**Kick-off: fibre-to-chip alignment station**

Makers of planar waveguide chips glue a fibre array to each end of a chip. Operators now do this by eye. We will build a motorised alignment station that brings both arrays to the chip while a PC searches for the most light. Plan for 60 stations a year.

**What it must do**
- Take chips 15 to 50 mm long and withdraw each array at least 8 mm for loading.
- Search at least 5 mm each way across and in height, at any angle setting. Commanded steps: 0.15 µm or finer. Travel speed: at least 8 mm/s.
- Trim each array by at least 3° each way about all three axes. Angles change only with a new batch of arrays.
- Carry 0.3 kg of customer fixtures on each head.
- Feel the chip's end face, pushing with less than 1.5 N, before the glue gap is set.
- Hold a glass array block 14 × 3.5 × 2.5 mm, ribbon at the rear, with less than 20 N, whoever loads it.

**What it must fit**
- The customer's chip pedestal: light path 112 mm above our deck, column 15 mm wide, slotted foot 35 mm wide and 10 mm high, held by M6 screws on a 25 mm grid.
- Benches with M6 inserts on a 650 mm square, an 800 × 800 mm place and a shelf 500 mm up.
- Our motion cabinet: six five-phase stepper drives, 24 V, 0.75 A a phase, 20 microsteps. Each has one 12-pin HR10A connector for motor, limits and home signals, with no spare pins.

It stands in a dry, clean laboratory. Two people carry it: 25 kg at most.

**Cost:** €9,000 for parts and assembly, without the cabinet.

**Means:** we are a precision-mechanics firm with sheet-metal, grinding, turning, printing and milling cells. Regular suppliers cover castings, mouldings, extrusions, heat treatment, coatings, springs, circuit boards and motion components.

The designer's answer:

## What the chip and pedestal ask for

The half-length of the chip runs from 7.5 to 25 mm, and 8 mm of withdrawal brings the feed to 25.5 mm. I give it 30 mm: each fibre tip runs from 6 to 36 mm off the middle.

Search and angle trim share the other two axes. A tilt moves the tip, and the slides must take that out on top of the 5 mm search. They get 20 mm each.

Moving parts on the lift weigh about 10 N with the payload, an estimate until weighed.

## Where the angles go

| Choice | Taken | Alternative | Why it loses |
|---|---|---|---|
| Angle drive | by hand | six more motors | the cabinet has six drives, and angles change only per batch |
| Order | tilts on top of the slides | tilts underneath | at 3°, a 10 mm withdrawal drifts 10 × sin 3° = 0.5 mm sideways |
| Pitch and yaw pivots | plain pivots behind the tip | arc guides centred on the tip | two more sets of ground arcs a head, against the cost aim |
| Screw lead | 1 mm | 2 mm | 2 mm / 10,000 microsteps = 0.2 µm, too coarse |
| Array clamp | spring | thumb screw | its force depends on the hand |

The tip lies 39 mm inward of the pitch and yaw pivots. Full pitch of 5° moves it 39 × sin 5° = 3.4 mm in height; full yaw of 4° moves it 2.7 mm across. The pitch pivot is level with the fibre, so pitch hardly moves the tip along the light. Roll is different: its arc guide is centred on the fibre's own line, so turning the array does not carry it away from the chip.

## One slide, used six times

Feed, cross and lift share one 60 × 60 × 30 mm slide; only the lift's table and the feed's screw, flag and stop differ. Two crossed-roller guides carry the table; nine rollers a row stay between the rails even at the feed's 21 mm stop. On the lift, 10 N at 55 mm from the rollers puts about 13 N on the end ones.

The stepper sits in line with an 8 × 1 mm ground ball screw, without a gearbox. Its 500 full steps and 20 microsteps give 0.1 µm, and 600 rpm gives 10 mm/s. A preloaded bearing pair takes thrust both ways. The bearing cap touches only the outer rings, which stand 0.6 mm proud.

With no pins for an encoder, each slide has two limits, a pre-home sensor and a vane on the screw that marks one place in each turn.

The lift slide stands on an 8 mm upright with its table only 6 mm above the cross table. Its travel is therefore 4 mm down and 16 mm up, which puts the light path at 102 to 122 mm over the deck. The pedestal's 112 mm is in the middle. The upright is lightly loaded: at the sunk screws in its foot, 10 N × 70 mm over 135 mm³ is 5 MPa.

## Springs against the payload

Pitch and yaw turn on 10 × 21 × 5 mm crossed-roller rings. A micrometer works against a ball, and a spring closes the play. The springs are weakest at their longest, so I check them there.

| Axis | Needs | Has |
|---|---|---|
| Lift | 10 N × 1 mm / (2π × 0.9) = 1.8 mN m | 50 mN m motor, 250 mN m coupling |
| Pitch | 2.9 N × 39 mm = 0.11 N m | 3.45 N/mm × 3.85 mm × 27 mm = 0.36 N m |
| Yaw | almost no weight moment | 2.33 N/mm × 2.76 mm × 25 mm = 0.16 N m |
| Roll | payload offset × 2.9 N | 2.58 N/mm × 1.25 mm × 10.8 mm = 0.035 N m |

The pitch plates lean 19° outward. This takes the thimble from 27 mm to between 34 and 40 mm off the lift motor's centre line, which leaves room for fingers.

To lock pitch or yaw, a thumb screw pinches a 0.3 mm spring blade on the fixed plate. The blade flexes, so locking does not pry the ring.

## Touching the chip and holding the array

The fibre clamp rides on a small ball slide with 0.5 mm of travel, held against its stop by a light spring. The chip pushes it back toward an eddy-current probe. The spring gives 0.34 N/mm × 2 mm = 0.7 N at first touch and 0.85 N at full stroke. Payload on a 5° slope adds 0.26 N and friction an estimated 0.15 N.

A plunger presses the array sideways with 6.4 N/mm × 2.5 mm = 16 N. The thumb screw can only draw it back.

## Materials and processes at 60 a year

There are 360 slide bases a year. A casting would still need its rail seats, bores and dowel holes machined, so I mill from plate and pay for no tooling.

| Pieces | Material | Process | What it asks of the shape |
|---|---|---|---|
| Deck, base plates, slides, housings, hoods, cable clamps, uprights, plates and brackets of the tilts, knobs | aluminium 6061-T6 | milled, knobs turned; anodised with fits masked | pocket corners with a radius |
| Side covers, socket brackets | aluminium 5052-H32 | laser, brackets bent | inside bend equal to thickness |
| Flags, discs, shims, cages, probe straps | stainless 304 | laser; flags bent, shims ground | flat outlines |
| Lock blades, bearing caps | spring stainless 301 | laser | no bends |
| Posts, pivot caps, spacers, thumb screws | stainless 303 | turned | round bodies |
| Nut blocks | stainless 303 | milled | flat faces |
| Roll plates and races | stainless 420 | milled, hardened, grooves ground | open V-grooves |
| Probe blocks, fibre clamps | brass C360, nickelled | milled | handed pairs |
| Ring nuts | brass C360 | turned | spanner holes |
| Buffers, jaw pads | acetal | turned | a cross hole or a notch |

Guides, screws, bearings, couplings, motors, micrometers, ball slides and probes are bought; springs and sensor boards are made to order by suppliers. Tilt bases and bearing plates carry features for both hands, so one piece serves both heads.

## Cables

Each slide has one 8 mm pigtail, clamped beside its motor, ending in a 12-pin jack for the cabinet's cable. Inside the clamp it branches into motor, limit and home leads, each plugged. The probe's coaxial lead ends at a socket behind the upright, so a head comes off without cutting a wire.

## Building and servicing it

1. Build each drive aside: bearings, cap, home board, screw, vane, locknut, then motor and coupling.
2. Fit the drive, limit board and pigtail to the slide base.
3. Bolt the feed base to its base plate; each end of the table's travel uncovers two of these screws. Fit rails and table, set the roller preload from the side, then shim and tighten the nut block.
4. Bolt the base plate down through its slots and add the cross slide and upright.
5. Build pitch on the lift slide, then screw that slide on from behind.
6. Build shelf, yaw and roll aside, screw them on from the front, and add the clamp.

The tilt springs go in slack through bores; set screws then tension them. The preload screws stay within reach on the finished stack.

## Check against the brief

| Target | Verdict |
|---|---|
| Chips 15–50 mm, 8 mm withdrawal | met: tips close to 12 mm apart; 11 mm withdrawal at 50 mm |
| Search ±5 mm at any angle | met: 10 − 3.4 = 6.6 mm in height, 7.3 mm across |
| Step 0.15 µm | 0.1 µm commanded; real motion to be tested |
| Speed 8 mm/s | 10 mm/s at 600 rpm; torque at speed to be tested |
| Trim ±3° | met: pitch ±5°, yaw and roll ±4° |
| Payload 0.3 kg | pitch spring holds it; on the clamp, roll holds only if its centre is within about 10 mm behind the fibre: the customer must say where it lies, and farther back takes a stronger roll spring; the ball slide's moment, 2.9 N × 30 mm = 0.09 N m, is to be tested |
| Contact below 1.5 N | 1.3 N at full stroke and pitch; friction to be tested |
| Array force below 20 N | met: 16 N |
| Pedestal | width met: 42 mm between base plates; about 19 mm between clamps on the shortest chip at full trim. Fixing not shown: the free M6 holes lie 8, 33, 58 mm and more behind the light path, none in front, so the customer must confirm that the foot's slots reach them; if not, the deck needs more holes to suit the foot |
| Bench and shelf | met without the guard: 700 × 700 mm deck, holes on 650 mm, 315 mm high before the plugs; plugs and guard must fit in the 185 mm up to the shelf |
| Motion cabinet | met without the guard's switch, which needs its own socket: six 24 V motors of 0.75 A a phase; 5 motor, 4 sensor, 2 supply and 1 screen pin make 12 |
| 25 kg | about 18 kg, 13.2 kg of it deck, which leaves 7 kg for the guard; to be weighed |
| €9,000 | not costed, to be settled by suppliers' prices and our own hours before release; hand tilts, a shared slide and no tooling serve it, the guard adds to it |

One hazard I don't accept, and safe use is a need that the design misses until it is cured: the slides are open, gaps close to 1 or 2 mm, and a motor can push with about 280 N. Before release the station must get a guard round both stacks that, when opened, cuts the drives through the cabinet's stop relay. The model still lacks both the guard and its switch. Three things have to be worked out first:
- How the glue gets in and sets. Full steps lie 1 mm / 500 = 2 µm apart, so a motor that loses its current can settle well off the brightest point. Either the glue is applied and set with the guard shut, or it is applied with the guard open. Then the slides must home, which draws the arrays off the chip, and the light is found again; the guard stays shut until the glue has set. The customer must say which suits his work.
- How the door bares both heads for loading and still opens under the shelf, and where six slide cables, two probe cables and the arrays' two fibre ribbons leave without letting a hand in. The cross and lift plugs, the probe sockets and the ribbons travel with the slides and need slack inside.
- How the switch joins the stop relay's circuit. The slides' jacks have no pin left for it, so it needs its own cable and a socket on the cabinet.

Weak spots still open:
- The lift has no brake. With power off, as whenever the guard is open, friction and motor detent must hold 1.6 mN m, plus 0.16 mN m for each newton from a hand that loads or trims; this needs a test before release, and the screw needs a brake if the lift sinks.
- Without encoders, the slides can lose their place while the guard is open. They must then home again, the feed first and on its outer limit, clear of the chip.
- If the PC ignores the probe, the clamp reaches its end after 0.5 mm and the full feed force meets the chip, far above 1.5 N. Before release I must work out how the probe's amplifier can stop the feed without the PC.
- Pitch and yaw shift the tip, so light must be found again after a large trim.

design.py (build123d, millimetres) builds the pieces and their assembly, and ends with product, the parts list, where each made piece names the folder of its shop programs. Its other words: bodies: what moves as one, the first standing still; joins: how the copies of a body hold; joints: a tree, each at 0 in the pose drawn; stops: copies that meet at the end of a range; couples: gears, screws, belts and cables; followers: pushed along until they touch; springs: their two ends; cables: drawn only; order: each copy with the way it comes from, and how far; show: about six seconds of the product at work; carries: the load of its use; yearly: how many are made in a year; spec: the ratings, loads, sizes and flows of such a product; drives: what moves each axis; tools: tool points with their payload. Part 1 of 3:

FILE: design.py
"""Twin-stack fibre-to-chip alignment station: on each stack three motor slides, three hand tilts and a sensing fibre clamp."""

from collections import defaultdict
from functools import partial
from math import atan2, cos, degrees, radians, sin, sqrt, tan

from build123d import *


# Threads and screws
PITCH = {2: 0.4, 2.5: 0.45, 3: 0.5, 4: 0.7, 5: 0.8, 6: 1}
CLEAR = {2: 2.4, 2.5: 2.9, 3: 3.4, 4: 4.5, 6: 6.6}
SINK_D = {2: 4.4, 2.5: 5, 3: 6, 4: 7.5, 6: 11}
CAP_HEAD = {2: (3.8, 1.5), 2.5: (4.5, 2), 3: (5.5, 2.5), 4: (7, 3)}  # ISO 4762: head, key
THREAD = {2: 5.2, 2.5: 5.4, 3: 7, 4: 8.5}
LEAD_IN, RUNNING, TIGHT = 0.3, 0.03, 0.02  # chamfer, play of a running fit, interference of a pressed pin
DOWEL_D, DOWEL_L, DOWEL_TIGHT, DOWEL_FREE = 3, 8, 2.98, 3.02  # ISO 2338, pressed in one piece and slipping in the other
NIP = 0.1  # by which a bearing ring stands proud of its seat, so that its cap clamps it
CORNER = 2.2  # inside corners of pockets

# Deck and base plates
DECK, DECK_T, DECK_HOLE_PITCH = 700, 10, 650
GRID = 25  # metric breadboard grid
PLATE_L, PLATE_W, PLATE_T = 138, 118, 10
PLATE_X, PLATE_Y = 90, -175
GRID_X = [k * GRID for k in range(-6, 7)]
GRID_Y = [PLATE_Y + k * GRID for k in range(-2, 3)]
SLOT_Y, SLOT_RUN, SLOT_SINK = 2 * GRID, 110, 3.4
PLATE_SCREW_X = (2 * GRID, 5 * GRID)
EDGE_HOLE_Z, EDGE_HOLE_DEPTH = 3.2, 7
STACK_X, STACK_Y = 65, -180

# Slide: x runs toward the motor, the pigtail lies on the -y side
SLIDE, SLIDE_H, AXIS_Z, TABLE_GAP = 60, 30, 17, 0.3
HALF = SLIDE / 2
MOUNT_PITCH, MOUNT_SEAT_Z = 50, 12  # four M4 on a 50 square, as on all 60 mm stages
DOWEL_AT = 10
BACK_PITCH, BACK_DEPTH, BACK_SINK = (42, 30), 7.5, 4  # four M4 in the underside, by which a lift slide is held from behind
OVERRUN = 1  # from a limit sensor to the hard stop
TRAVEL = {"feed": (-20, 10), "cross": (-10, 10), "lift": (-4, 16)}
TROUGH_W, TROUGH_Z, TROUGH_R = 23, 8.5, 4
VAULT_W, VAULT_Z, VAULT_R = 24, 25.5, 2
GUIDE_Y, GUIDE_W, RAIL_W, RAIL_H = 19, 12, 5.5, 6  # crossed-roller guide, size 2, 60 long, as THK VR2-60
RAIL_HOLE_Y, RAIL_PITCH, RAIL_SINK, TABLE_SINK, RAIL_THREAD = 3.5, 15, 2.1, 3.3, 4.8
RAIL_HOLE_X = [(k - 1.5) * RAIL_PITCH for k in range(4)]
RAIL_MID_X, RAIL_END_X = RAIL_HOLE_X[1:3], RAIL_HOLE_X[::3]  # a moving rail is screwed from above in the middle, from below beside the mounting holes
END_SCREW_D, END_SCREW_H, END_SCREW_Y = 3.5, 1.5, 3.15
CAGE_STOP_Y = 2.6  # the heads of a fixed rail's end screws reach over its groove and keep the cage in
ROLLER_D, ROLLER_PITCH, ROLLERS = 2, 4, 9
SHOULDER_H, RAIL_RELIEF, PRELOAD_GAP = 2, 0.4, 0.2
PRELOAD_X, PRELOAD_L = (-20, -7, 7, 20), 5  # flat points on one rail's back, at the rollers' height, flush with the table's side
STOP_Y, STOP_PIN_D, STOP_PIN_L = TROUGH_R - TROUGH_W / 2, 4, 10  # a stalling motor bends it with 135 MPa
BUFFER_D, BUFFER_HOLE = 8, STOP_PIN_D - 0.1
LIFT_SHIFT = TRAVEL["cross"][1] - TRAVEL["lift"][1]  # of the lift table's nut and flag
NOTCH_W, NOTCH_X, FLANGE_RELIEF = 33, 23.5, 1.5  # lets the lift table pass the motor flange

# Drive
SCREW_D, SCREW_LEAD, SCREW_END, JOURNAL_D, STUB_D = 8, 1, -29.5, 5, 4
FEED_SCREW_END = -31.5  # keeps the nut on the screw over the longer travel
NOSE_X, HOUSING_Z, BLOCK_TOP, BLOCK_BEVEL, HOUSING_R = 14, 3, 25, 0.6, 2.3
NUT_D, NUT_L, NUT_THREAD = 14, 7, 12
NUT_BLOCK_W, NUT_BLOCK_T, NUT_BLOCK_DROP, NUT_SCREW_Y, NUT_SCREW_SINK = 20, 6, 7.5, 7.5, 2.7
SHIM_T = 0.5  # ground to the gap measured over the nut block, within 0.005
NUT_X = NOSE_X - TRAVEL["cross"][1] - OVERRUN - NUT_BLOCK_T
STOP_X = NUT_X + TRAVEL["feed"][0] - OVERRUN - STOP_PIN_D / 2
BUFFER_L = HALF + NUT_X - NUT_L + TRAVEL["cross"][0] - OVERRUN
BEARING_X, BEARING_D, BEARING_W, BEARING_LIP_D = 15, 13, 4, 11
CAP_X, CAP_W, CAP_H, CAP_T, CAP_BORE, CAP_SCREW_Y = BEARING_X + 2 * BEARING_W, TROUGH_W - 0.6, 15, 2, 8.5, 8.8
CAP_NIP = 0.6  # the outer rings stand proud by this, so that the cap bears on them alone; its screws take 0.2 N m
SEAT_X = CAP_X - CAP_NIP
SPACER_D, SPACER_L, LOCKNUT_D, DISC_D, DISC_T, DISC_FLAT = 7.5, 4.5, 8.5, 14.4, 0.5, 2
DISC_X = CAP_X + SPACER_L
COUPLING_X, COUPLING_D, COUPLING_L, COUPLING_ROOM = 31.2, 13, 13, 15
RIB_Z, WELL_W, WELL_Z = 9, 12, 7
HOUSING_SCREWS = [(x, y) for x in (18, 25.5) for y in (-8.5, 8.5)]
LEDGE_Z, FLANGE_X, MOTOR_X = 14.5, 41.5, 46
MOTOR, MOTOR_L, MOTOR_CAP = 28, 32, 7
MOTOR_PITCH, PILOT_D, PILOT_H, SHAFT_D = 23, 22, 1.5, 5  # NEMA 11 face
MOTOR_SCREW_SEAT = 25.5  # from the motor's face
KNOB_D, KNOB_L, KNOB_X = 12, 5, MOTOR_X + MOTOR_L + 0.3
HOOD_X, HOOD_L = HALF + 0.2, 11
HOOD_SCREW, HOOD_SEAT_Z, KEY_HOLE, KEY_HOLE_D = (33.3, -10.5), 18.5, (34, 4.5), 4.5

# Sensors and wiring
BOARD_T = 1
COVER_L, COVER_T, COVER_SCREW_X, COVER_SCREW_Z = 40, 1, 16, 5.5
BAY_L, BAY_Z, BAY_Y = 39, (1.5, 15.5), -22
PLUG_BAY_L, PLUG_BAY_Y, FLAG_WAY_Y = 26, -17.5, -27
LIMIT_BOARD = (38, 13)
SENSOR_X, SENSOR_Z = (-16.5, 0, 16.5), 12  # limit, pre-home, limit
STANDOFF_L = 6
LIMIT_PLUG_X, LIMIT_LEAD = 8, (-19.3, 9.3)
LIMIT_WAY_W, LIMIT_WAY_Z = 3.2, (7.6, 15.5)  # passes the JST SH plug, 6 x 2.8
FLAG_SEAT_Y, FLAG_SEAT_D, FLAG_SEAT_Z, FLAG_SCREW_Z = -28, 11, 19, 20
FLAG_T, FLAG_LIP = 0.5, 3.3
HOME_BOARD, HOME_BOARD_X, HOME_SCREW = (16.2, 11), 33.1, (36.5, 2.8)
HOME_PLUG, HOME_LEAD_Z, HOME_WAY_W, HOME_WAY_Z = (37.6, -3), 9, 4.8, 7.8  # an open way for the JST SUR plug, 3.8 wide
CABLE_D, CABLE_Y, CABLE_Z, CABLE_X = 8, -24, 11, 56
CABLE_BITE = 0.2  # of each half of the clamp into the jacket
JACK_X, JACK_L = 155, 44  # Hirose HR10A-10J-12P
HOLDER_X, HOLDER_Y, HOLDER_STEP_Z, HOLDER_TOP, HOLDER_GAP = (30.3, 70), -29.5, 5.5, 16.3, 0.2
BRANCH_Y, BRANCH_Z = (-28, -18.2), (8, 14.5)  # room where the pigtail branches into three leads
GROOVE_X = 52  # where the holder's cable groove runs out
HOLDER_SCREW_X, HOLDER_SCREW_Z, CAP_ROUND = (33, 37.8), 5.5, 3
CLAMP_SCREW_X, CLAMP_SCREW_Y = (44, 63), -16.1
LEAD_X, LEAD_Z, MOTOR_PLUG, MOTOR_SOCKET_L = 50.5, 32.3, (8, 2.2, 6), 3.5

# Upright
UPRIGHT_T, UPRIGHT_H, FOOT_Y, FOOT_H = 8, 68, 6, 5.8
FOOT_GAP = 0.2  # under the lift slide, which its dowels alone locate
FOOT_SCREW_X, FOOT_SCREW_Y = (-15.5, -5, 5, 15.5), 16.5
LIFT_Z = FOOT_H + FOOT_GAP + HALF
ANGLE_T, ANGLE_W, ANGLE_Z, ANGLE_SCREW_AT = 1.5, 18, 30, 5  # socket bracket
ANGLE_TAIL, ANGLE_BEND, ANGLE_REACH, SOCKET_AT, SOCKET_HOLE = 6, 9, 15, 9, 6.5  # SMA bulkhead

# Pitch unit: z points forward from the lift table, x along the slanted plates' top edge
SLANT = 19
TILT_RANGE = {"pitch": 5, "yaw": 4, "roll": 4}
TILT_BASE_T, TILT_BASE_SINK, TILT_GAP = 7, 4.5, 0.4
SLANT_X, SLANT_H, SLANT_SPLIT, SLANT_FACE = (-26.5, 21), 40, 14.5, 22
SLANT_SCREWS, SLANT_SINK = [(x, y) for x in (-17, 11) for y in (-12.5, 12.5)], 4.2
EAR_X, EAR_H, EAR_Z, EAR_SLIT_Z = 35, 10, 8, 13.5
LOW_EAR_X, LOW_EAR_Y = 32, (-18, -11)  # takes the spring's screw plug
PITCH_ARM, PITCH_LINE_Z, PITCH_LOCK = 27, 15, (4.5, 19)
RING_BORE, RING_D, RING_W, RING_LAND, RING_LIP = 10, 21, 5, 13.5, 17  # crossed-roller ring
PIVOT_CAP_T = 3
POST_D, POST_L, POST_SHANK_D, POST_SHANK_L, BALL_D = 8, 13, 5, 6, 3
STEM_D, SPINDLE_REACH, MICROMETER_PITCH = 6, 15.3, 0.5  # micrometer head with a plain 6 mm stem
PINCH_AT, SLIT_W = 5.5, 0.8  # split clamp round the stem
PITCH_SPRING_D, PITCH_SPRING_L, PITCH_SPRING_SEAT = 4.8, 12, 5.8

# Locks: a thumb screw in the fixed plate pinches a slotted blade of the moving one. The blade gives 0.1 under 1 N, which is all that the roller ring feels
THUMB_D, THUMB_H, THUMB_NECK, THUMB_CLEAR = 6, 2.4, 1.3, 0.5
LOCK_GAP, LOCK_THREAD_L, LOCK_STEM_D, LOCK_WAY = 0.1, 6.5, 5, (9, 5.6)
BLADE_T, BLADE_W, BLADE_SCREWS, BLADE_SLOT, BLADE_RIM = 0.3, 5, (19, 25), (7, 3.3), 1.3
BLADE_HEADING, BLADE_ROOM_W, BLADE_ROOM_H = {"pitch": -57, "yaw": 175}, 8, 2  # room for the heads of its screws

# Shelf and yaw unit: x points outward, z up from the shelf's underside
SHELF_W, SHELF_T, SHELF_DROP, SHELF_BEVEL = 46, 12, 24, (12, 5)
SHELF_SCREW_X, SHELF_SCREW_Z, SHELF_SINK = 14, 6, 12
SHELF_DOWEL_X = (-20, 0)
YAW_RING_Z, RING_NUT_D, RING_NUT_THREAD, RING_NUT_Z = 4, 22, 2.8, 0.1
RING_NUT_NOSE, RING_NUT_BORE, RING_NUT_TAPPED, SPANNER_HOLE = 20.6, 15.4, 4.5, (1.2, 2)
YAW_SPRING_X, YAW_SPRING_Z, YAW_SPRING_D, YAW_SPRING_L, YAW_PLUG_THREAD = -25, 8, 4, 14.5, 8
LUG, LUG_Z, LUG_WAY, LUG_WAY_Z = 4, 6, (5.4, 11), 5.6
HUB_D, HUB_Z = 30, 10.6  # thickens the yaw table over its journal
FIXTURE_HOLES = [(x, s * GRID / 2) for x in (-18, 2) for s in (-1, 1)]  # M3, for a ribbon guide or a fixture
YAW_Z, YAW_TOP, YAW_BACK = SHELF_T + TILT_GAP, 19, 19.5
YAW_ANGLE, YAW_ARM, YAW_LINE_Z, YAW_LOCK = 27, 44, 5.5, (0, -18.5)
GRIP_AT, GRIP_H, GRIP_FOOT_T, GRIP_SCREW_Y = 19, 11, 4, (10.5, 18.5)
LEVER_T, LEVER_BACK, LEVER_RELIEF, LEVER_FACE, ANVIL_L = 5, -12, 2, 3, 8
LEVER_SCREW_Y, LEVER_SCREW_Z = (-20.5, -16), 15.8

# Roll goniometer, in the shelf's frame: balls run in curved V-grooves about the fibre's line, preloaded endwise with 50 N
FIBRE_Z, ARC_R, ARC_BALL_D, ARC_GAP, ARC_ANGLES = 24, 7, 2, 0.8, (-39, -13, 13, 39)
ROLL_L, ROLL_W, ROLL_Z, ROLL_WALL, ROLL_BED_Z, ROLL_BED_R = 43, 16, (15, 19.5), 3, 17.5, 0.5
RACE_T, RACE_L, RACE_Z, RACE_CROWN, RACE_EAR_Z, RACE_SCREW_Y, RACE_PRELOAD_Z = 4.5, 24.6, 15.5, 14.6, 17.5, 9.6, 17.2
CAGE_T, CAGE_W, CAGE_Z, CAGE_RIM = 0.5, 13, (14.6, 20.4), 0.8
TRAY_W, TRAY_Z, RACE_SEAT_W = 19.4, 14.2, 28
ROLL_ARM, ROLL_SCREW_X, FINE_PITCH, ROLL_LOCK_GAP, ROLL_LOCK = 14.3, 14.5, 0.25, 1.1, (8, 1.5)  # one degree a turn
THRUST_D, THRUST_Z, ROLL_SEAT_D = 4, (13.5, 14.5), 4.1  # hard pad under the adjuster's ball; its seat, and the spring's
ROLL_SPRING_Y, ROLL_SPRING_Z, ROLL_SPRING_D, ROLL_SPRING_L = 10.8, 13.7, 3.1, 5

# Sensing slide and fibre clamp, in the shelf's frame
CARRIAGE, SLIDE_BED, CARRIAGE_PITCH, BED_PITCH, SENSE_TRAVEL = (20, 12, 4.5), (19, 6, 2.6), 8, 7.5, 0.5  # miniature ball slide, size 12
PROBE_BLOCK_X, PROBE_BLOCK_Y, PROBE_BLOCK_SCREW, WING_W, WING_Z = (6, 18), (-7.5, 14), (9.2, 4.2), 7, 16
PROBE_D, PROBE_L, PROBE_Z, PROBE_GAP = 3, 12, 20.3, 0.1
STRAP, STRAP_X, STRAP_SCREW_Y = (5, 14, 1), 14.5, 4.5
FEELER_Y, FEELER_Z, FEELER_D, FEELER_L, FEELER_PRELOAD = 7.5, 19.6, 2.5, 6.5, 2  # the clamp's light spring
CLAMP_T, CLAMP_RIB_Z, TAIL_T, TAIL_Y, TAIL_Z = 1.5, 26, 1.6, 8.9, 18  # the tail is the probe's target and the spring's seat
ARRAY, ARRAY_X, ARRAY_BED, RIBBON_WAY = (14, 3.5, 2.5), -39, 10, 5.2
JAW_X, JAW_FRONT, JAW_H, JAW_BORE, JAW_OPEN, JAW_LEAD_IN = -30.5, -19.5, 6.6, 5, 1, 0.8
PAD_D, PAD_L, PAD_THREAD, PAD_NOTCH, JAW_SPRING_L, JAW_SCREW_L = 4.9, 9, 6.8, (2, 3.3), 7, 14  # notch: from the axis, width
JAW_PIN_D, JAW_PIN_L, JAW_PIN_Y = 2.5, 6, -6  # keys the pad and keeps it in

PX, NX, PY, NY, PZ, NZ = (1, 0, 0), (-1, 0, 0), (0, 1, 0), (0, -1, 0), (0, 0, 1), (0, 0, -1)
STANDING = (Align.CENTER, Align.CENTER, Align.MIN)
BOTH = (-1, 1)
MOUNT_HOLES = [(a * MOUNT_PITCH / 2, b * MOUNT_PITCH / 2) for a in BOTH for b in BOTH]
MOTOR_HOLES = [(a * MOTOR_PITCH / 2, b * MOTOR_PITCH / 2) for a in BOTH for b in BOTH]
BACK_HOLES = [(a * BACK_PITCH[0] / 2, b * BACK_PITCH[1] / 2) for a in BOTH for b in BOTH]
BASE_DOWELS = [(s * DOWEL_AT, s * DOWEL_AT) for s in BOTH]
BASE_TOP, RAIL_TOP = AXIS_Z - TABLE_GAP, AXIS_Z + RAIL_H
BALL_AT = SLANT_H / 2 - SPINDLE_REACH - BALL_D / 2
LOCK_AT = {"pitch": PITCH_LOCK, "yaw": YAW_LOCK}


# ---------------------------------------------------------------- features

def turned(x, y, angle):
    a = radians(angle)
    return x * cos(a) - y * sin(a), x * sin(a) + y * cos(a)


def block(xs, ys, zs, mode=Mode.ADD, r=0, along=Axis.Z):
    """A block between limits; r rounds its edges that run along an axis."""
    with BuildPart(mode=Mode.PRIVATE) as tool:
        with Locations(tuple(sum(s) / 2 for s in (xs, ys, zs))):
            Box(*(abs(s[1] - s[0]) for s in (xs, ys, zs)))
        if r:
            fillet(tool.edges().filter_by(along), r)
    add(tool.part, mode=mode)


def pocket(xs, ys, zs, r=0, along=Axis.Z):
    block(xs, ys, zs, Mode.SUBTRACT, r, along)


def about(size, middle=0):
    return middle - size / 2, middle + size / 2


def entering(points, way):
    return Locations(*[Plane(p, z_dir=way).location for p in points])


def drilled(points, way, d, depth):
    with entering(points, way):
        Cylinder(d / 2, depth, align=STANDING, mode=Mode.SUBTRACT)


def coned(points, way, d, size):
    with entering(points, way):
        Cone(d / 2 + size, d / 2, size, align=STANDING, mode=Mode.SUBTRACT)


def reamed(points, way, d, depth):
    """A reamed or fine-bored hole with its lead-in."""
    drilled(points, way, d, depth)
    coned(points, way, d, LEAD_IN)


def tapped(points, way, d, depth):
    """A blind thread with the core hole under it."""
    drilled(points, way, d, depth)
    drilled(points, way, d - PITCH[d], depth + 2 * PITCH[d])


def counterbored(points, way, d, sink, depth):
    drilled(points, way, CLEAR[d], depth)
    drilled(points, way, SINK_D[d], sink)


def countersunk(points, way, d, depth):
    """For an ISO 10642 head."""
    drilled(points, way, CLEAR[d], depth)
    coned(points, way, CLEAR[d], (2.24 * d - CLEAR[d]) / 2)


def revolved(profile, mode=Mode.ADD):
    """A solid about z from (diameter, z) corners."""
    with BuildSketch(Plane.XZ) as half:
        Polygon(*[(d / 2, z) for d, z in profile], align=None)
    revolve(half.sketch, Axis.Z, mode=mode)


def prism(corners, zs, rounds=(), r=CORNER, mode=Mode.ADD):
    """An outline between two heights; rounds lists the corners that get a radius."""
    with BuildSketch(Plane.XY.offset(zs[0])) as outline:
        Polygon(*corners, align=None)
        for k in rounds:
            fillet(outline.vertices().sort_by_distance((*corners[k], 0))[0], r)
    extrude(outline.sketch, zs[1] - zs[0], dir=PZ, mode=mode)


def folded(xs, y, t, reach):
    """A flange of sheet t thick, bent down from y at an inside radius of t."""
    with BuildSketch(Plane.YZ.offset(xs[0])) as section:
        with Locations((y, -t)):
            Circle(2 * t)
            Circle(t, mode=Mode.SUBTRACT)
            Rectangle(2 * t, 2 * t, align=(Align.MAX, Align.MIN), mode=Mode.INTERSECT)
        with Locations((y - t, -t)):
            Rectangle(t, reach - t, align=Align.MAX)
    extrude(section.sketch, xs[1] - xs[0], dir=PX)


def pivot(root, shoulder, way):
    """Shoulder and g6 journal for a crossed-roller ring; the journal ends short, so that the cap clamps the ring."""
    d, end = RING_BORE - 0.01, shoulder + way * (RING_W - NIP)
    revolved([(0, root), (RING_LAND, root), (RING_LAND, shoulder), (d, shoulder), (d, end - way * LEAD_IN), (d - 2 * LEAD_IN, end), (0, end)])


def tube(outer, inner, length):
    with BuildPart() as part:
        revolved([(inner, 0), (outer, 0), (outer, length), (inner, length)])
    return part.part


def other_hand(piece):
    with BuildPart() as part:
        add(piece)
        mirror(about=Plane.YZ, mode=Mode.REPLACE)
    return part.part


# ---------------------------------------------------------------- deck

def make_deck():
    with BuildPart() as part:
        Box(DECK, DECK, DECK_T, align=STANDING)
        with GridLocations(DECK_HOLE_PITCH, DECK_HOLE_PITCH, 2, 2):
            Hole(CLEAR[6] / 2)
        with Locations(*[(x, y) for x in GRID_X for y in GRID_Y]):
            Hole(6 / 2)
    return part.part


# M4 in the edges, for cable clips and the earth lug
EDGE_HOLES = ([(((k - 2.5) * GRID, s * PLATE_W / 2, EDGE_HOLE_Z), (0, -s, 0), EDGE_HOLE_DEPTH) for s in BOTH for k in range(6)]
              + [((s * PLATE_L / 2, k * GRID, EDGE_HOLE_Z), (-s, 0, 0), EDGE_HOLE_DEPTH) for s in BOTH for k in (-1, 0, 1)])


def make_base_plate():
    row = STACK_Y - PLATE_Y
    with BuildPart() as part:
        Box(PLATE_L, PLATE_W, PLATE_T, align=STANDING)
        for width, depth in ((CLEAR[6], PLATE_T), (SINK_D[6], SLOT_SINK)):
            with BuildSketch(Plane.XY.offset(PLATE_T)):
                with GridLocations(0, 2 * SLOT_Y, 1, 2):
                    SlotCenterToCenter(SLOT_RUN, width)
            extrude(amount=-depth, mode=Mode.SUBTRACT)
        with Locations((0, row)), GridLocations(GRID, GRID, 5, 3):
            Hole(4 / 2)
        reamed([(s * (PLATE_X - STACK_X) + x, row + y, PLATE_T) for s in BOTH for x, y in BASE_DOWELS], NZ, DOWEL_TIGHT, PLATE_T)
        for at, way, depth in EDGE_HOLES:
            tapped([at], way, 4, depth)
    return part.part


# ---------------------------------------------------------------- slide

def make_slide_base():
    through = about(SLIDE + 2)
    with BuildPart() as part:
        Box(SLIDE, SLIDE, BASE_TOP, align=STANDING)
        Box(SLIDE, 2 * GUIDE_Y, AXIS_Z, align=STANDING)  # rail seats
        Box(SLIDE, 2 * GUIDE_Y - GUIDE_W, AXIS_Z + SHOULDER_H, align=STANDING)  # rail shoulders
        pocket(through, about(TROUGH_W), (TROUGH_Z, SLIDE_H), TROUGH_R, Axis.X)
        side, mouth = TROUGH_W / 2, 1.7  # seat of the motor housing
        prism([(NOSE_X, -side), (HALF - mouth, -side), (HALF, -side - mouth), (HALF, side + mouth), (HALF - mouth, side), (NOSE_X, side)],
              (HOUSING_Z, SLIDE_H), (0, 5), mode=Mode.SUBTRACT)
        pocket((HALF - 2 * mouth, HALF), about(2 * GUIDE_Y), (AXIS_Z, SLIDE_H))
        pocket(about(COVER_L), (-HALF, COVER_T - HALF), (0, SLIDE_H))
        pocket(about(BAY_L), (-HALF, FLAG_WAY_Y), (BAY_Z[0], SLIDE_H), CORNER, Axis.Y)
        pocket(about(BAY_L), (-HALF, BAY_Y), BAY_Z, CORNER, Axis.Y)
        pocket(about(PLUG_BAY_L), (-HALF, PLUG_BAY_Y), BAY_Z, CORNER, Axis.Y)
        pocket((0, BAY_L / 2), (-HALF, PLUG_BAY_Y), LIMIT_WAY_Z, CORNER, Axis.Y)
        with BuildSketch(Plane.YZ):  # way of the limit lead and its plug
            with Locations((PLUG_BAY_Y - LIMIT_WAY_W / 2, sum(LIMIT_WAY_Z) / 2)):
                SlotOverall(LIMIT_WAY_Z[1] - LIMIT_WAY_Z[0], LIMIT_WAY_W, rotation=90)
        extrude(amount=HALF, mode=Mode.SUBTRACT)
        tapped([(s * COVER_SCREW_X, BAY_Y, COVER_SCREW_Z) for s in BOTH], PY, 2, 3.8)
        counterbored([(x, y, BASE_TOP) for x, y in MOUNT_HOLES], NZ, 4, BASE_TOP - MOUNT_SEAT_Z, BASE_TOP)
        tapped([(x, s * (GUIDE_Y - RAIL_HOLE_Y), AXIS_Z) for x in RAIL_HOLE_X for s in BOTH], NZ, 2, THREAD[2])
        tapped([(x, y, 0) for x, y in BACK_HOLES], PZ, 4, BACK_DEPTH)
        countersunk([(x, y, 0) for x, y in HOUSING_SCREWS], PZ, 3, HOUSING_Z)
        reamed([(x, y, 0) for x, y in BASE_DOWELS], PZ, DOWEL_FREE, DOWEL_L / 2 + 1.5)
        reamed([(STOP_X, STOP_Y, 0)], PZ, STOP_PIN_D - TIGHT, TROUGH_Z + TROUGH_R)
    return part.part


def table(shift):
    """shift moves the nut and the flag away from the motor."""
    through, wall = about(SLIDE + 2), GUIDE_Y + GUIDE_W / 2
    with BuildPart() as part:
        block(about(SLIDE), about(SLIDE), (AXIS_Z, SLIDE_H))
        pocket(through, (-wall, wall + PRELOAD_GAP), (0, RAIL_TOP))
        pocket(through, about(2 * GUIDE_Y), (0, RAIL_TOP + RAIL_RELIEF))
        pocket(through, about(VAULT_W), (0, VAULT_Z), VAULT_R, Axis.X)
        with BuildSketch(Plane.XZ.offset(HALF)):
            with Locations((shift, FLAG_SEAT_Z - FLAG_SEAT_D / 2)):
                SlotCenterToCenter(FLAG_SEAT_D, FLAG_SEAT_D, rotation=90)
        extrude(amount=-HALF - FLAG_SEAT_Y, mode=Mode.SUBTRACT)
        drilled([(shift, FLAG_SEAT_Y, FLAG_SCREW_Z)], PY, 2, -FLAG_SEAT_Y - wall)
        drilled([(x, y, SLIDE_H) for x, y in MOUNT_HOLES], NZ, 4, SLIDE_H)
        drilled([(x, HALF, AXIS_Z + RAIL_H / 2) for x in PRELOAD_X], NY, 3, HALF - wall)
        counterbored([(x, s * (GUIDE_Y + RAIL_HOLE_Y), SLIDE_H) for x in RAIL_MID_X for s in BOTH], NZ, 3, TABLE_SINK, SLIDE_H - RAIL_TOP)
        tapped([(x, s * (GUIDE_Y + RAIL_HOLE_Y), RAIL_TOP) for x in RAIL_END_X for s in BOTH], PZ, 2, RAIL_THREAD)
        counterbored([(NUT_X + NUT_BLOCK_T / 2 + shift, s * NUT_SCREW_Y, SLIDE_H) for s in BOTH], NZ, 2.5, NUT_SCREW_SINK, SLIDE_H)
        reamed([(a * DOWEL_AT, b * DOWEL_AT, SLIDE_H) for a in BOTH for b in BOTH], NZ, DOWEL_TIGHT, SLIDE_H)
        if shift:
            pocket((NOTCH_X, SLIDE), about(NOTCH_W), (0, SLIDE_H), CORNER)
        else:
            drilled([(FOOT_SCREW_Y, y, SLIDE_H) for y in FOOT_SCREW_X], NZ, 4, SLIDE_H)
            under = HALF - UPRIGHT_T - AXIS_Z - RAIL_H / 2  # clears the end screws of the lift's rails
            drilled([(under, s * (GUIDE_Y + END_SCREW_Y), SLIDE_H) for s in BOTH], NZ, END_SCREW_D + 0.6, 1)
    return part.part


def make_slide_table():
    return table(0)


def make_lift_table():
    return table(LIFT_SHIFT)


def make_motor_housing():
    side, wide = TROUGH_W / 2 - 0.03, MOTOR / 2
    with BuildPart() as part:
        prism([(NOSE_X, -side), (HALF, -side), (HALF, -wide), (MOTOR_X, -wide), (MOTOR_X, wide), (HALF, wide), (HALF, side), (NOSE_X, side)],
              (HOUSING_Z, HOUSING_Z + MOTOR), (0, 1, 6, 7), HOUSING_R)
        pocket((0, FLANGE_X), about(SLIDE), (BLOCK_TOP, SLIDE))
        pocket((SEAT_X, FLANGE_X), about(SLIDE), (LEDGE_Z, SLIDE))
        pocket((SEAT_X, HALF), about(SLIDE), (RIB_Z, SLIDE))
        chamfer(part.edges().filter_by_position(Axis.Z, BLOCK_TOP, BLOCK_TOP).filter_by_position(Axis.X, 0, CAP_X), BLOCK_BEVEL)
        pocket((SEAT_X, FLANGE_X), about(WELL_W), (WELL_Z, SLIDE), HOUSING_R)  # home board
        face = (MOTOR_X, 0, AXIS_Z)
        reamed([face], NX, PILOT_D, PILOT_H + 0.5)
        drilled([face], NX, COUPLING_ROOM, MOTOR_X - HALF)
        with BuildSketch(Plane.YZ.offset(FLANGE_X)):  # way in for the cap's screws
            with Locations((0, AXIS_Z)):
                SlotCenterToCenter(2 * CAP_SCREW_Y, 4)
        extrude(amount=MOTOR_X - FLANGE_X, mode=Mode.SUBTRACT)
        reamed([(SEAT_X, 0, AXIS_Z)], NX, BEARING_D, SEAT_X - BEARING_X)
        drilled([(NOSE_X, 0, AXIS_Z)], PX, BEARING_LIP_D, BEARING_W)
        drilled([(NOSE_X, s * CAP_SCREW_Y, AXIS_Z) for s in BOTH], PX, 2, CAP_X - NOSE_X)
        tapped([(MOTOR_X, y, AXIS_Z + z) for y, z in MOTOR_HOLES], NX, 2.5, THREAD[2.5])
        tapped([(x, y, HOUSING_Z) for x, y in HOUSING_SCREWS], PZ, 3, 6)
        tapped([(*HOOD_SCREW, LEDGE_Z)], NZ, 2, THREAD[2])
        drilled([(*HOME_SCREW, WELL_Z)], NZ, 2, WELL_Z)
        tapped([(x, -wide, HOLDER_SCREW_Z) for x in HOLDER_SCREW_X], PY, 2.5, THREAD[2.5])
        pocket(about(HOME_WAY_W, HOME_PLUG[0]), (-wide, 0), (HOME_WAY_Z, LEDGE_Z))
    return part.part


def make_coupling_hood():
    """Lies along z, about the screw's axis."""
    wide, low, top, room = MOTOR / 2, LEDGE_Z - AXIS_Z, BLOCK_TOP - AXIS_Z, COUPLING_D + 1
    with BuildPart() as part:
        with BuildSketch():
            Polygon((-wide, low), (wide, low), (wide, top - 4), (wide - 4, top), (7 - wide, top), (-wide, top - 7), align=None)
            with Locations((0, -room / 2)):
                SlotCenterToCenter(room, room, rotation=90, mode=Mode.SUBTRACT)
        extrude(amount=HOOD_L)
        counterbored([(HOOD_SCREW[1], top, HOOD_SCREW[0] - HOOD_X)], NY, 2, BLOCK_TOP - HOOD_SEAT_Z, top - low)
        drilled([(KEY_HOLE[1], top, KEY_HOLE[0] - HOOD_X)], NY, KEY_HOLE_D, top)  # for the coupling's key
    return part.part


def make_nut_block():
    top = VAULT_Z - SHIM_T - AXIS_Z
    with BuildPart() as part:
        wide = NUT_BLOCK_W / 2
        prism([(-wide, -NUT_BLOCK_DROP), (wide, -NUT_BLOCK_DROP), (wide, top), (-wide, top)], (0, NUT_BLOCK_T), (0, 1), 3)
        drilled([(0, 0, 0)], PZ, NUT_THREAD, NUT_BLOCK_T)
        tapped([(s * NUT_SCREW_Y, top, NUT_BLOCK_T / 2) for s in BOTH], NY, 2.5, 5)
    return part.part


def make_nut_shim():
    with BuildPart() as part:
        with BuildSketch():
            RectangleRounded(NUT_BLOCK_W - 0.2, NUT_BLOCK_T - 0.4, 1)
            with GridLocations(2 * NUT_SCREW_Y, 0, 2, 1):
                Circle(CLEAR[2.5] / 2, mode=Mode.SUBTRACT)
        extrude(amount=SHIM_T)
    return part.part


def make_bearing_cap():
    with BuildPart() as part:
        with BuildSketch():
            RectangleRounded(CAP_W, CAP_H, 2.5)
            Circle(CAP_BORE / 2, mode=Mode.SUBTRACT)
            with GridLocations(2 * CAP_SCREW_Y, 0, 2, 1):
                Circle(CLEAR[2] / 2, mode=Mode.SUBTRACT)
        extrude(amount=CAP_T)
    return part.part


def make_spacer():
    bore = JOURNAL_D + RUNNING
    with BuildPart() as part:
        revolved([(bore, 0), (SPACER_D, 0), (SPACER_D, SPACER_L), (bore + 2 * LEAD_IN, SPACER_L), (bore, SPACER_L - LEAD_IN)])
    return part.part


def make_home_disc():
    with BuildPart() as part:
        with BuildSketch():
            Circle(LOCKNUT_D / 2)
            Circle(DISC_D / 2, arc_size=180, align=(Align.CENTER, Align.MIN))  # turned up, the vane passes over its sensor; its edge is home
            Circle(JOURNAL_D / 2 + 0.1, mode=Mode.SUBTRACT)
            with Locations((0, DISC_FLAT + 0.1)):
                Rectangle(JOURNAL_D, 1, align=(Align.CENTER, Align.MIN))  # keys it to the screw's flat
        extrude(amount=DISC_T)
    return part.part


def make_knob():
    bore = SHAFT_D + RUNNING
    with BuildPart() as part:
        revolved([(bore, 0), (KNOB_D, 0), (KNOB_D, KNOB_L - 0.5), (KNOB_D - 1, KNOB_L), (bore, KNOB_L)])
        coned([(0, 0, 0)], PZ, bore, LEAD_IN)
        drilled([(0, -KNOB_D / 2, KNOB_L / 2)], PY, 2, KNOB_D / 2)
    return part.part


def make_buffer():
    with BuildPart() as part:
        revolved([(0, 0), (BUFFER_D - 2 * LEAD_IN, 0), (BUFFER_D, LEAD_IN), (BUFFER_D, BUFFER_L), (0, BUFFER_L)])
        drilled([(0, -BUFFER_D / 2, HALF + STOP_X)], PY, BUFFER_HOLE, BUFFER_D)  # tight on the stop pin, and the ball screw over it keeps it on
    return part.part


def make_side_cover():
    with BuildPart() as part:
        with BuildSketch():
            with Locations((0, BASE_TOP / 2)):
                RectangleRounded(COVER_L - 0.4, BASE_TOP - 0.4, 0.5)
            with Locations((0, COVER_SCREW_Z)), GridLocations(2 * COVER_SCREW_X, 0, 2, 1):
                Circle(CLEAR[2] / 2, mode=Mode.SUBTRACT)
        extrude(amount=COVER_T)
    return part.part


def blade(kind):
    """Ends of a flag's blade, which reach the limit beams at the ends of the travel."""
    return SENSOR_X[0] - TRAVEL[kind][0], SENSOR_X[-1] - TRAVEL[kind][1]


FLAG_BEND_Z = SENSOR_Z + 1.5 * FLAG_T


def flag(kind):
    (near, far), tab = blade(kind), FLAG_SEAT_D / 2 - 0.15
    root, under = max(near - 2, -tab), AXIS_Z - 0.2
    with BuildPart() as part:
        with BuildSketch():
            Polygon((near, FLAG_BEND_Z), (far, FLAG_BEND_Z), (far, under - 1.5), (tab, under), (tab, FLAG_SEAT_Z), (-tab, FLAG_SEAT_Z),
                    (-tab, AXIS_Z + 0.1), (root, AXIS_Z), (near, under - 1.5), align=None)
            with Locations((0, FLAG_SEAT_Z)):
                Circle(tab, arc_size=180, align=(Align.CENTER, Align.MIN))
            with Locations((0, FLAG_SCREW_Z)):
                Circle(CLEAR[2] / 2, mode=Mode.SUBTRACT)
        extrude(amount=FLAG_T)
        folded((near, far), FLAG_BEND_Z, FLAG_T, FLAG_LIP)
    return part.part


def make_feed_flag():
    return flag("feed")


def make_flag():
    return flag("cross")


def make_cable_holder():
    top, inner = CABLE_Z - HOLDER_GAP / 2, -MOTOR / 2
    with BuildPart() as part:
        block(HOLDER_X, (HOLDER_Y, inner), (HOUSING_Z, top))
        pocket((FLANGE_X, HOLDER_X[1]), (HOLDER_Y, inner), (0, HOLDER_STEP_Z))
        pocket((0, CABLE_X), BRANCH_Y, (BRANCH_Z[0], top), CORNER)
        pocket((0, HOME_PLUG[0] + HOME_WAY_W / 2), (BRANCH_Y[1] - 1, inner), (BRANCH_Z[0], top))  # way of the home lead
        drilled([(HOLDER_X[1], CABLE_Y, CABLE_Z + CABLE_BITE)], NX, CABLE_D, HOLDER_X[1] - GROOVE_X)
        with entering([(GROOVE_X, CABLE_Y, CABLE_Z + CABLE_BITE)], NX):
            Sphere(CABLE_D / 2, mode=Mode.SUBTRACT)
        drilled([(x, HOLDER_Y, HOLDER_SCREW_Z) for x in HOLDER_SCREW_X], PY, CLEAR[2.5], inner - HOLDER_Y)
        drilled([(x, CLAMP_SCREW_Y, top) for x in CLAMP_SCREW_X], NZ, 2, top)
    return part.part


def make_cable_cap():
    low = CABLE_Z + HOLDER_GAP / 2
    with BuildPart() as part:
        block(HOLDER_X, (HOLDER_Y, -MOTOR / 2 - 0.1), (low, HOLDER_TOP))
        fillet(part.edges().filter_by(Axis.X).group_by(Axis.Z)[-1].sort_by(Axis.Y)[0], CAP_ROUND)
        pocket((0, CABLE_X), BRANCH_Y, (low, BRANCH_Z[1]), CORNER)
        drilled([(HOLDER_X[1], CABLE_Y, CABLE_Z - CABLE_BITE)], NX, CABLE_D, HOLDER_X[1] - HOLDER_X[0])
        with BuildSketch(Plane.XY.offset(low)):  # way of the motor lead and its plug
            with Locations((LEAD_X, CABLE_Y + 1)):
                SlotOverall(MOTOR_PLUG[0] + 1.4, MOTOR_PLUG[1] + 1.2)
        extrude(amount=HOLDER_TOP, mode=Mode.SUBTRACT)
        drilled([(x, CLAMP_SCREW_Y, HOLDER_TOP) for x in CLAMP_SCREW_X], NZ, CLEAR[2], HOLDER_TOP - low)
    return part.part


LIMIT_BOARD_Z = sum(BAY_Z) / 2
LIMIT_BOARD_HOLES = [(s * COVER_SCREW_X, COVER_SCREW_Z - LIMIT_BOARD_Z) for s in BOTH]
HOME_BOARD_HOLES = [(HOME_SCREW[0] - HOME_BOARD_X, HOME_SCREW[1])]
BOARD_CORNER, BOARD_HOLE = 2, 2.2


def board(size, holes):
    with BuildPart() as part:
        with BuildSketch():
            RectangleRounded(*size, BOARD_CORNER)
            with Locations(*holes):
                Circle(BOARD_HOLE / 2, mode=Mode.SUBTRACT)
        extrude(amount=BOARD_T)
    return part.part


def make_limit_board():
    return board(LIMIT_BOARD, LIMIT_BOARD_HOLES)


def make_home_board():
    return board(HOME_BOARD, HOME_BOARD_HOLES)


# ---------------------------------------------------------------- upright

def make_upright():
    face = HALF - UPRIGHT_T
    with BuildPart() as part:
        block(about(SLIDE), (face, HALF), (0, UPRIGHT_H))
        chamfer(part.edges().filter_by(Axis.Y).group_by(Axis.Z)[-1], 1.5)
        block(about(SLIDE), (FOOT_Y, face), (0, FOOT_H))
        counterbored([(y, HALF, LIFT_Z + x) for x, y in BACK_HOLES], NY, 4, BACK_SINK, UPRIGHT_T)
        reamed([(-y, face, LIFT_Z + x) for x, y in BASE_DOWELS], PY, DOWEL_TIGHT, UPRIGHT_T)
        drilled([(0, face, ANGLE_Z + s * ANGLE_SCREW_AT) for s in BOTH], PY, 2.5, UPRIGHT_T)
        countersunk([(x, FOOT_SCREW_Y, FOOT_H) for x in FOOT_SCREW_X], NZ, 4, FOOT_H)
        reamed([(s * DOWEL_AT, DOWEL_AT, 0) for s in BOTH], PZ, DOWEL_FREE, FOOT_H)
    return part.part


def make_socket_bracket():
    with BuildPart() as part:
        wide = ANGLE_W / 2
        prism([(-wide, -ANGLE_BEND), (wide, -ANGLE_BEND), (wide, ANGLE_TAIL), (-wide, ANGLE_TAIL)], (0, ANGLE_T), (2, 3), 2)
        folded(about(ANGLE_W), -ANGLE_BEND, ANGLE_T, ANGLE_REACH)
        fillet(part.edges().filter_by(Axis.Y).group_by(Axis.Z)[0], 2)
        drilled([(s * ANGLE_SCREW_AT, 0, 0) for s in BOTH], PZ, CLEAR[2.5], ANGLE_T)
        drilled([(0, -ANGLE_BEND, -SOCKET_AT)], NY, SOCKET_HOLE, 2 * ANGLE_T)
    return part.part


# ---------------------------------------------------------------- pitch unit

POST_AT = turned(PITCH_ARM, 0, -SLANT)


def blade_screws(kind):
    """Where a lock's blade is screwed to the moving plate."""
    return [tuple(a + b for a, b in zip(LOCK_AT[kind], turned(run, 0, BLADE_HEADING[kind]))) for run in BLADE_SCREWS]


def blade_room(screws, z, square=False):
    """Room in which the heads of a blade's screws swing: a slot, or a pocket with square ends."""
    (x0, y0), (x1, y1) = screws
    run, heading = BLADE_SCREWS[1] - BLADE_SCREWS[0], degrees(atan2(y1 - y0, x1 - x0))
    with BuildSketch(Plane.XY.offset(z)) as outline:
        with Locations(((x0 + x1) / 2, (y0 + y1) / 2)):
            if square:
                RectangleRounded(run + BLADE_ROOM_W, BLADE_ROOM_W, CORNER, rotation=heading)
            else:
                SlotCenterToCenter(run, BLADE_ROOM_W, rotation=heading)
    extrude(outline.sketch, BLADE_ROOM_H, dir=NZ, mode=Mode.SUBTRACT)


def lock_notch(side):
    """Lets the slanted plates swing past the pitch lock's stem."""
    floor = PITCH_LOCK[1] - LOCK_WAY[1] / 2 - 0.5
    pocket(about(LOCK_WAY[0], PITCH_LOCK[0]), (side * floor, side * SLANT_H), (0, SLANT_FACE), LOCK_WAY[1] / 2)


def make_tilt_base():
    with BuildPart() as part:
        Box(SLIDE, SLIDE, TILT_BASE_T, align=STANDING)
        chamfer(part.edges().filter_by(Axis.Z), 1)
        pivot(TILT_BASE_T, SLANT_SPLIT - RING_W, 1)
        pocket(about(NOTCH_W), (NOTCH_X, SLIDE), (0, FLANGE_RELIEF), CORNER)  # passes the motor flange
        tapped([(0, 0, SLANT_SPLIT)], NZ, 4, THREAD[4])
        counterbored([(x, y, TILT_BASE_T) for x, y in MOUNT_HOLES], NZ, 4, TILT_BASE_SINK, TILT_BASE_T)
        reamed([(x, y, 0) for x, y in BASE_DOWELS], PZ, DOWEL_FREE, TILT_BASE_T)
        reamed([(s * POST_AT[0], POST_AT[1], TILT_BASE_T) for s in BOTH], NZ, POST_SHANK_D, TILT_BASE_T)  # one for each hand
        for s in BOTH:  # the lock, likewise
            drilled([(*turned(s * PITCH_LOCK[0], PITCH_LOCK[1], -s * SLANT), 0)], PZ, 3, TILT_BASE_T)
            blade_room([turned(s * x, y, -s * SLANT) for x, y in blade_screws("pitch")], TILT_BASE_T)
    return part.part


def make_bearing_plate():
    low = TILT_BASE_T + TILT_GAP
    with BuildPart() as part:
        block(SLANT_X, about(SLANT_H), (low, SLANT_SPLIT - NIP), r=1)
        reamed([(0, 0, SLANT_SPLIT - NIP)], NZ, RING_D, RING_W - NIP)
        drilled([(0, 0, low)], PZ, RING_LIP, RING_W)
        drilled([(x, y, low) for x, y in SLANT_SCREWS], PZ, 4, SLANT_SPLIT)
        for s in BOTH:  # one lock for each hand
            lock_notch(s)
            drilled([(x, s * y, low) for x, y in blade_screws("pitch")], PZ, 2, SLANT_SPLIT)
    return part.part


def make_slanted_plate_right():
    top, (inner, outer) = SLANT_H / 2, SLANT_X
    bottom = turned(LOW_EAR_X, LOW_EAR_Y[0], -SLANT)[1]
    shelf_row = SHELF_SCREW_Z - SHELF_DROP
    with BuildPart() as part:
        prism([(inner, top), (inner, (-HALF - inner * cos(radians(SLANT))) / sin(radians(SLANT))), turned(-HALF, SHELF_T - SHELF_DROP, SLANT),
               turned(SHELF_BEVEL[0] - HALF, bottom, SLANT), (LOW_EAR_X, LOW_EAR_Y[0]), (LOW_EAR_X, LOW_EAR_Y[1]), (outer, LOW_EAR_Y[1]),
               (outer, top - EAR_H), (EAR_X, top - EAR_H), (EAR_X, top)], (SLANT_SPLIT, SLANT_FACE), (6, 7))
        block((outer + 0.5, EAR_X), (top - EAR_H, top), (EAR_Z, SLANT_SPLIT))
        block((outer + 0.5, LOW_EAR_X), LOW_EAR_Y, (EAR_Z, SLANT_SPLIT))
        drilled([(0, 0, SLANT_SPLIT)], PZ, RING_LIP, PIVOT_CAP_T + 0.5)
        counterbored([(x, y, SLANT_FACE) for x, y in SLANT_SCREWS], NZ, 4, SLANT_SINK, SLANT_FACE - SLANT_SPLIT)
        lock_notch(1)
        drilled([(*turned(s * SHELF_SCREW_X, shelf_row, SLANT), SLANT_SPLIT) for s in BOTH], PZ, 3, SLANT_FACE)
        reamed([(*turned(x, shelf_row, SLANT), SLANT_FACE) for x in SHELF_DOWEL_X], NZ, DOWEL_TIGHT, SLANT_FACE - SLANT_SPLIT)
        reamed([(PITCH_ARM, top, PITCH_LINE_Z)], NY, STEM_D, EAR_H)
        drilled([(PITCH_ARM, 0, PITCH_LINE_Z)], NY, 6, -LOW_EAR_Y[0])
        drilled([(PITCH_ARM, LOW_EAR_Y[0], PITCH_LINE_Z)], NY, CLEAR[6], EAR_H)
        pocket((PITCH_ARM, EAR_X), (top - EAR_H, top), about(SLIT_W, EAR_SLIT_Z))
        pinch = (PITCH_ARM + PINCH_AT, top - EAR_H / 2)
        drilled([(*pinch, EAR_Z)], PZ, CLEAR[2.5], EAR_SLIT_Z - EAR_Z)
        tapped([(*pinch, EAR_SLIT_Z)], PZ, 2.5, THREAD[2.5])
    return part.part


def make_slanted_plate_left():
    return other_hand(make_slanted_plate_right())


def make_anvil_post():
    shank, line = POST_SHANK_D + 0.03, PITCH_LINE_Z - TILT_BASE_T
    with BuildPart() as part:
        revolved([(0, -POST_SHANK_L), (shank - 0.6, -POST_SHANK_L), (shank, 0.8 - POST_SHANK_L), (shank, 0), (POST_D, 0), (POST_D, POST_L), (0, POST_L)])
        drilled([(0, BALL_AT - BALL_D / 2, line)], PY, BALL_D + 0.1, POST_D)
        drilled([(0, 0, line)], NY, PITCH_SPRING_SEAT, POST_D)
    return part.part


def make_pivot_cap():
    with BuildPart() as part:
        Cylinder(RING_LAND / 2, PIVOT_CAP_T, align=STANDING)
        chamfer(part.edges().sort_by(Axis.Z)[-1], LEAD_IN)
        countersunk([(0, 0, PIVOT_CAP_T)], NZ, 4, PIVOT_CAP_T)
    return part.part


def thumb_profile(d, thread, stem=0):
    """(diameter, z) from the tip over thread, relief and stem to the head's rim; the face that bears is at z = 0."""
    root = d - 1.4 * PITCH[d]
    return ([(root, -thread), (d, (d - root) / 2 - thread), (d, -THUMB_NECK), (root, -THUMB_NECK), (root, 0)]
            + [(LOCK_STEM_D, 0), (LOCK_STEM_D, stem)] * bool(stem) + [(THUMB_D, stem), (THUMB_D, stem + THUMB_H)])


THUMB_SCREWS = {"Pitch lock": (3, LOCK_THREAD_L, SLANT_FACE + THUMB_CLEAR - TILT_BASE_T - BLADE_T),
                "Yaw lock": (3, LOCK_THREAD_L, YAW_TOP + THUMB_CLEAR - SHELF_T - BLADE_T),
                "Jaw screw": (2.5, JAW_SCREW_L, 0)}


def thumb_screw(name):
    profile = thumb_profile(*THUMB_SCREWS[name])
    with BuildPart() as part:
        revolved([(0, profile[0][1]), *profile, (0, profile[-1][1])])
    return part.part


def make_pitch_lock():
    return thumb_screw("Pitch lock")


def make_yaw_lock():
    return thumb_screw("Yaw lock")


def lock_blade(kind):
    """Runs along x from the lock; its slot lies square to the line from the pivot."""
    x, y = LOCK_AT[kind]
    slot = degrees(atan2(y, x)) + 90 - BLADE_HEADING[kind]
    with BuildPart() as part:
        with BuildSketch():
            with Locations((BLADE_SCREWS[1] / 2, 0)):
                SlotCenterToCenter(BLADE_SCREWS[1], BLADE_W)
            SlotOverall(*(size + 2 * BLADE_RIM for size in BLADE_SLOT), rotation=slot)
            SlotOverall(*BLADE_SLOT, rotation=slot, mode=Mode.SUBTRACT)
            with Locations(*[(run, 0) for run in BLADE_SCREWS]):
                Circle(CLEAR[2] / 2, mode=Mode.SUBTRACT)
        extrude(amount=BLADE_T)
    return part.part


def make_pitch_blade():
    return lock_blade("pitch")


def make_yaw_blade():
    return lock_blade("yaw")

# ---------------------------------------------------------------- shelf and yaw unit

def make_shelf_right():
    front = -SHELF_W / 2
    with BuildPart() as part:
        with BuildSketch(Plane.XZ):
            Polygon((SHELF_BEVEL[0] - HALF, 0), (HALF, 0), (HALF, SHELF_T), (-HALF, SHELF_T), (-HALF, SHELF_BEVEL[1]), align=None)
        extrude(amount=SHELF_W / 2, both=True)
        drilled([(0, 0, SHELF_T)], NZ, RING_LIP, SHELF_T)
        drilled([(0, 0, 0)], PZ, RING_D, YAW_RING_Z + RING_W)
        drilled([(0, 0, 0)], PZ, RING_NUT_D, RING_NUT_TAPPED)  # M22 x 1
        drilled([(0, 0, HUB_Z - TILT_GAP)], PZ, HUB_D + 1, SHELF_T)
        pocket(about(LUG_WAY[0], YAW_SPRING_X), about(LUG_WAY[1]), (LUG_WAY_Z, SHELF_T), 1.6)
        drilled([(YAW_SPRING_X, -front, YAW_SPRING_Z)], NY, 5 - PITCH[5], -front)  # the spring goes in from behind, before its plug
        drilled([(YAW_SPRING_X, -front, YAW_SPRING_Z)], NY, 5, YAW_PLUG_THREAD)
        tapped([(*YAW_LOCK, SHELF_T)], NZ, 3, THREAD[3])
        blade_room(blade_screws("yaw"), SHELF_T, square=True)
        counterbored([(s * SHELF_SCREW_X, front, SHELF_SCREW_Z) for s in BOTH], PY, 3, SHELF_SINK, SHELF_W)
        reamed([(x, -front, SHELF_SCREW_Z) for x in SHELF_DOWEL_X], NY, DOWEL_FREE, DOWEL_L / 2 + 1.5)
        tapped([(HALF, y, YAW_LINE_Z) for y in GRIP_SCREW_Y], NX, 3, THREAD[3])
    return part.part


def make_shelf_left():
    return other_hand(make_shelf_right())


RING_NUT_PINS = [(s * (RING_NUT_BORE + RING_D) / 4, 0, 0) for s in BOTH]


def make_ring_nut():
    nose, length = RING_NUT_NOSE, YAW_RING_Z - RING_NUT_Z
    with BuildPart() as part:
        revolved([(RING_NUT_BORE, 0), (RING_NUT_D, 0), (RING_NUT_D, RING_NUT_THREAD), (nose, RING_NUT_THREAD + 0.7), (nose, length), (RING_NUT_BORE, length)])
        drilled(RING_NUT_PINS, PZ, *SPANNER_HOLE)  # for a pin spanner
    return part.part


RACE_X = ROLL_L / 2 + ARC_GAP
RACE_SCREWS = [(a * (RACE_X + RACE_T / 2), b * RACE_SCREW_Y) for a in BOTH for b in BOTH]
WING_X, WING_END = about(WING_W, ROLL_SCREW_X), -ROLL_ARM - WING_W / 2


def make_yaw_table_right():
    tray, swing = (TRAY_Z, YAW_TOP), 1
    with BuildPart() as part:
        block(about(SLIDE), (-SHELF_W / 2, YAW_BACK), (YAW_Z, YAW_TOP))
        revolved([(0, YAW_Z), (HUB_D, YAW_Z), (HUB_D, HUB_Z), (0, HUB_Z)])
        pivot(HUB_Z, YAW_RING_Z + RING_W, -1)
        block(about(LUG, YAW_SPRING_X), about(LUG), (LUG_Z, YAW_Z))  # takes the spring
        pocket(about(2 * RACE_X), about(TRAY_W), tray, 1.6)
        pocket((PROBE_BLOCK_X[0] - swing, WING_X[1] + swing), (0, PROBE_BLOCK_Y[1] + swing), tray, CORNER)
        pocket((WING_X[0] - swing, WING_X[1] + swing), (WING_END - swing, 0), tray, CORNER)
        for s, gap in zip(BOTH, (0, PRELOAD_GAP)):  # the inner race stands against its wall, the outer one against the preload screw
            pocket((s * (RACE_X - 1.5), s * (RACE_X + RACE_T + gap)), about(RACE_SEAT_W), (RACE_Z, YAW_TOP), 1.6)
        drilled([(ROLL_SCREW_X, -ROLL_ARM, THRUST_Z[0])], PZ, ROLL_SEAT_D, YAW_TOP)
        drilled([(ROLL_SCREW_X, ROLL_SPRING_Y, ROLL_SPRING_Z)], PZ, ROLL_SEAT_D, YAW_TOP)
        drilled([(x, y, 0) for x, y in RACE_SCREWS + blade_screws("yaw")], PZ, 2, YAW_TOP)
        drilled([(HALF, 0, RACE_PRELOAD_Z)], NX, 2, HALF - RACE_X - RACE_T)
        drilled([(x, y, 0) for x, y in FIXTURE_HOLES], PZ, 3, YAW_TOP)
        drilled([(0, 0, 0)], PZ, 4, YAW_TOP)
        with BuildSketch():
            with Locations(YAW_LOCK):
                SlotOverall(*LOCK_WAY)
        extrude(amount=YAW_TOP, mode=Mode.SUBTRACT)
        tapped([(HALF, y, LEVER_SCREW_Z) for y in LEVER_SCREW_Y], NX, 2, 5.8)
    return part.part


def make_yaw_table_left():
    return other_hand(make_yaw_table_right())


def yaw_line(x, t):
    """The point at x on a line that stands square to the yaw micrometer, t along it."""
    return x, t / cos(radians(YAW_ANGLE)) - x * tan(radians(YAW_ANGLE))


def yaw_point(arm, t):
    return turned(arm, t, -YAW_ANGLE)


YAW_WAY = Vector(*yaw_point(0, 1), 0)
GRIP_END = YAW_ARM + EAR_X - PITCH_ARM
ANVIL_AT = GRIP_AT - SPINDLE_REACH - ANVIL_L


def make_micrometer_holder_right():
    foot, near = HALF + GRIP_FOOT_T, GRIP_AT - EAR_H
    with BuildPart() as part:
        prism([yaw_line(HALF, near), yaw_point(GRIP_END, near), yaw_point(GRIP_END, GRIP_AT), yaw_line(foot, GRIP_AT), (foot, SHELF_W / 2 - 1),
               (HALF, SHELF_W / 2 - 1)], (0, GRIP_H), (3,))
        reamed([(*yaw_point(YAW_ARM, GRIP_AT), YAW_LINE_Z)], -YAW_WAY, STEM_D, EAR_H)
        prism([yaw_point(YAW_ARM, near - 1), yaw_point(GRIP_END + 1, near - 1), yaw_point(GRIP_END + 1, GRIP_AT + 1), yaw_point(YAW_ARM, GRIP_AT + 1)],
              about(SLIT_W, YAW_LINE_Z), mode=Mode.SUBTRACT)
        pinch = [(*yaw_point(YAW_ARM + PINCH_AT, GRIP_AT - EAR_H / 2), GRIP_H)]
        drilled(pinch, NZ, CLEAR[2.5], GRIP_H - YAW_LINE_Z)
        drilled(pinch, NZ, 2.5, GRIP_H)
        drilled([(HALF, y, YAW_LINE_Z) for y in GRIP_SCREW_Y], PX, CLEAR[3], GRIP_FOOT_T)
    return part.part


def make_micrometer_holder_left():
    return other_hand(make_micrometer_holder_right())


def make_yaw_lever_right():
    out, end = HALF + LEVER_T, YAW_ARM + 5
    with BuildPart() as part:
        prism([(HALF + LEVER_RELIEF, LEVER_BACK), yaw_line(HALF + LEVER_RELIEF, ANVIL_AT), yaw_point(end, ANVIL_AT), yaw_point(end, LEVER_FACE),
               yaw_line(out + 2, LEVER_FACE), (out, LEVER_BACK)], (0, GRIP_H))
        block((HALF, out), (-SHELF_W / 2, LEVER_BACK), (GRIP_H, YAW_TOP))
        pocket((0, HALF + LEVER_RELIEF), about(SLIDE), (0, YAW_Z))  # swings clear of the shelf
        drilled([(*yaw_point(YAW_ARM, ANVIL_AT), YAW_LINE_Z)], YAW_WAY, 3, LEVER_FACE - ANVIL_AT)
        drilled([(out, y, LEVER_SCREW_Z) for y in LEVER_SCREW_Y], NX, CLEAR[2], LEVER_T)
    return part.part


def make_yaw_lever_left():
    return other_hand(make_yaw_lever_right())
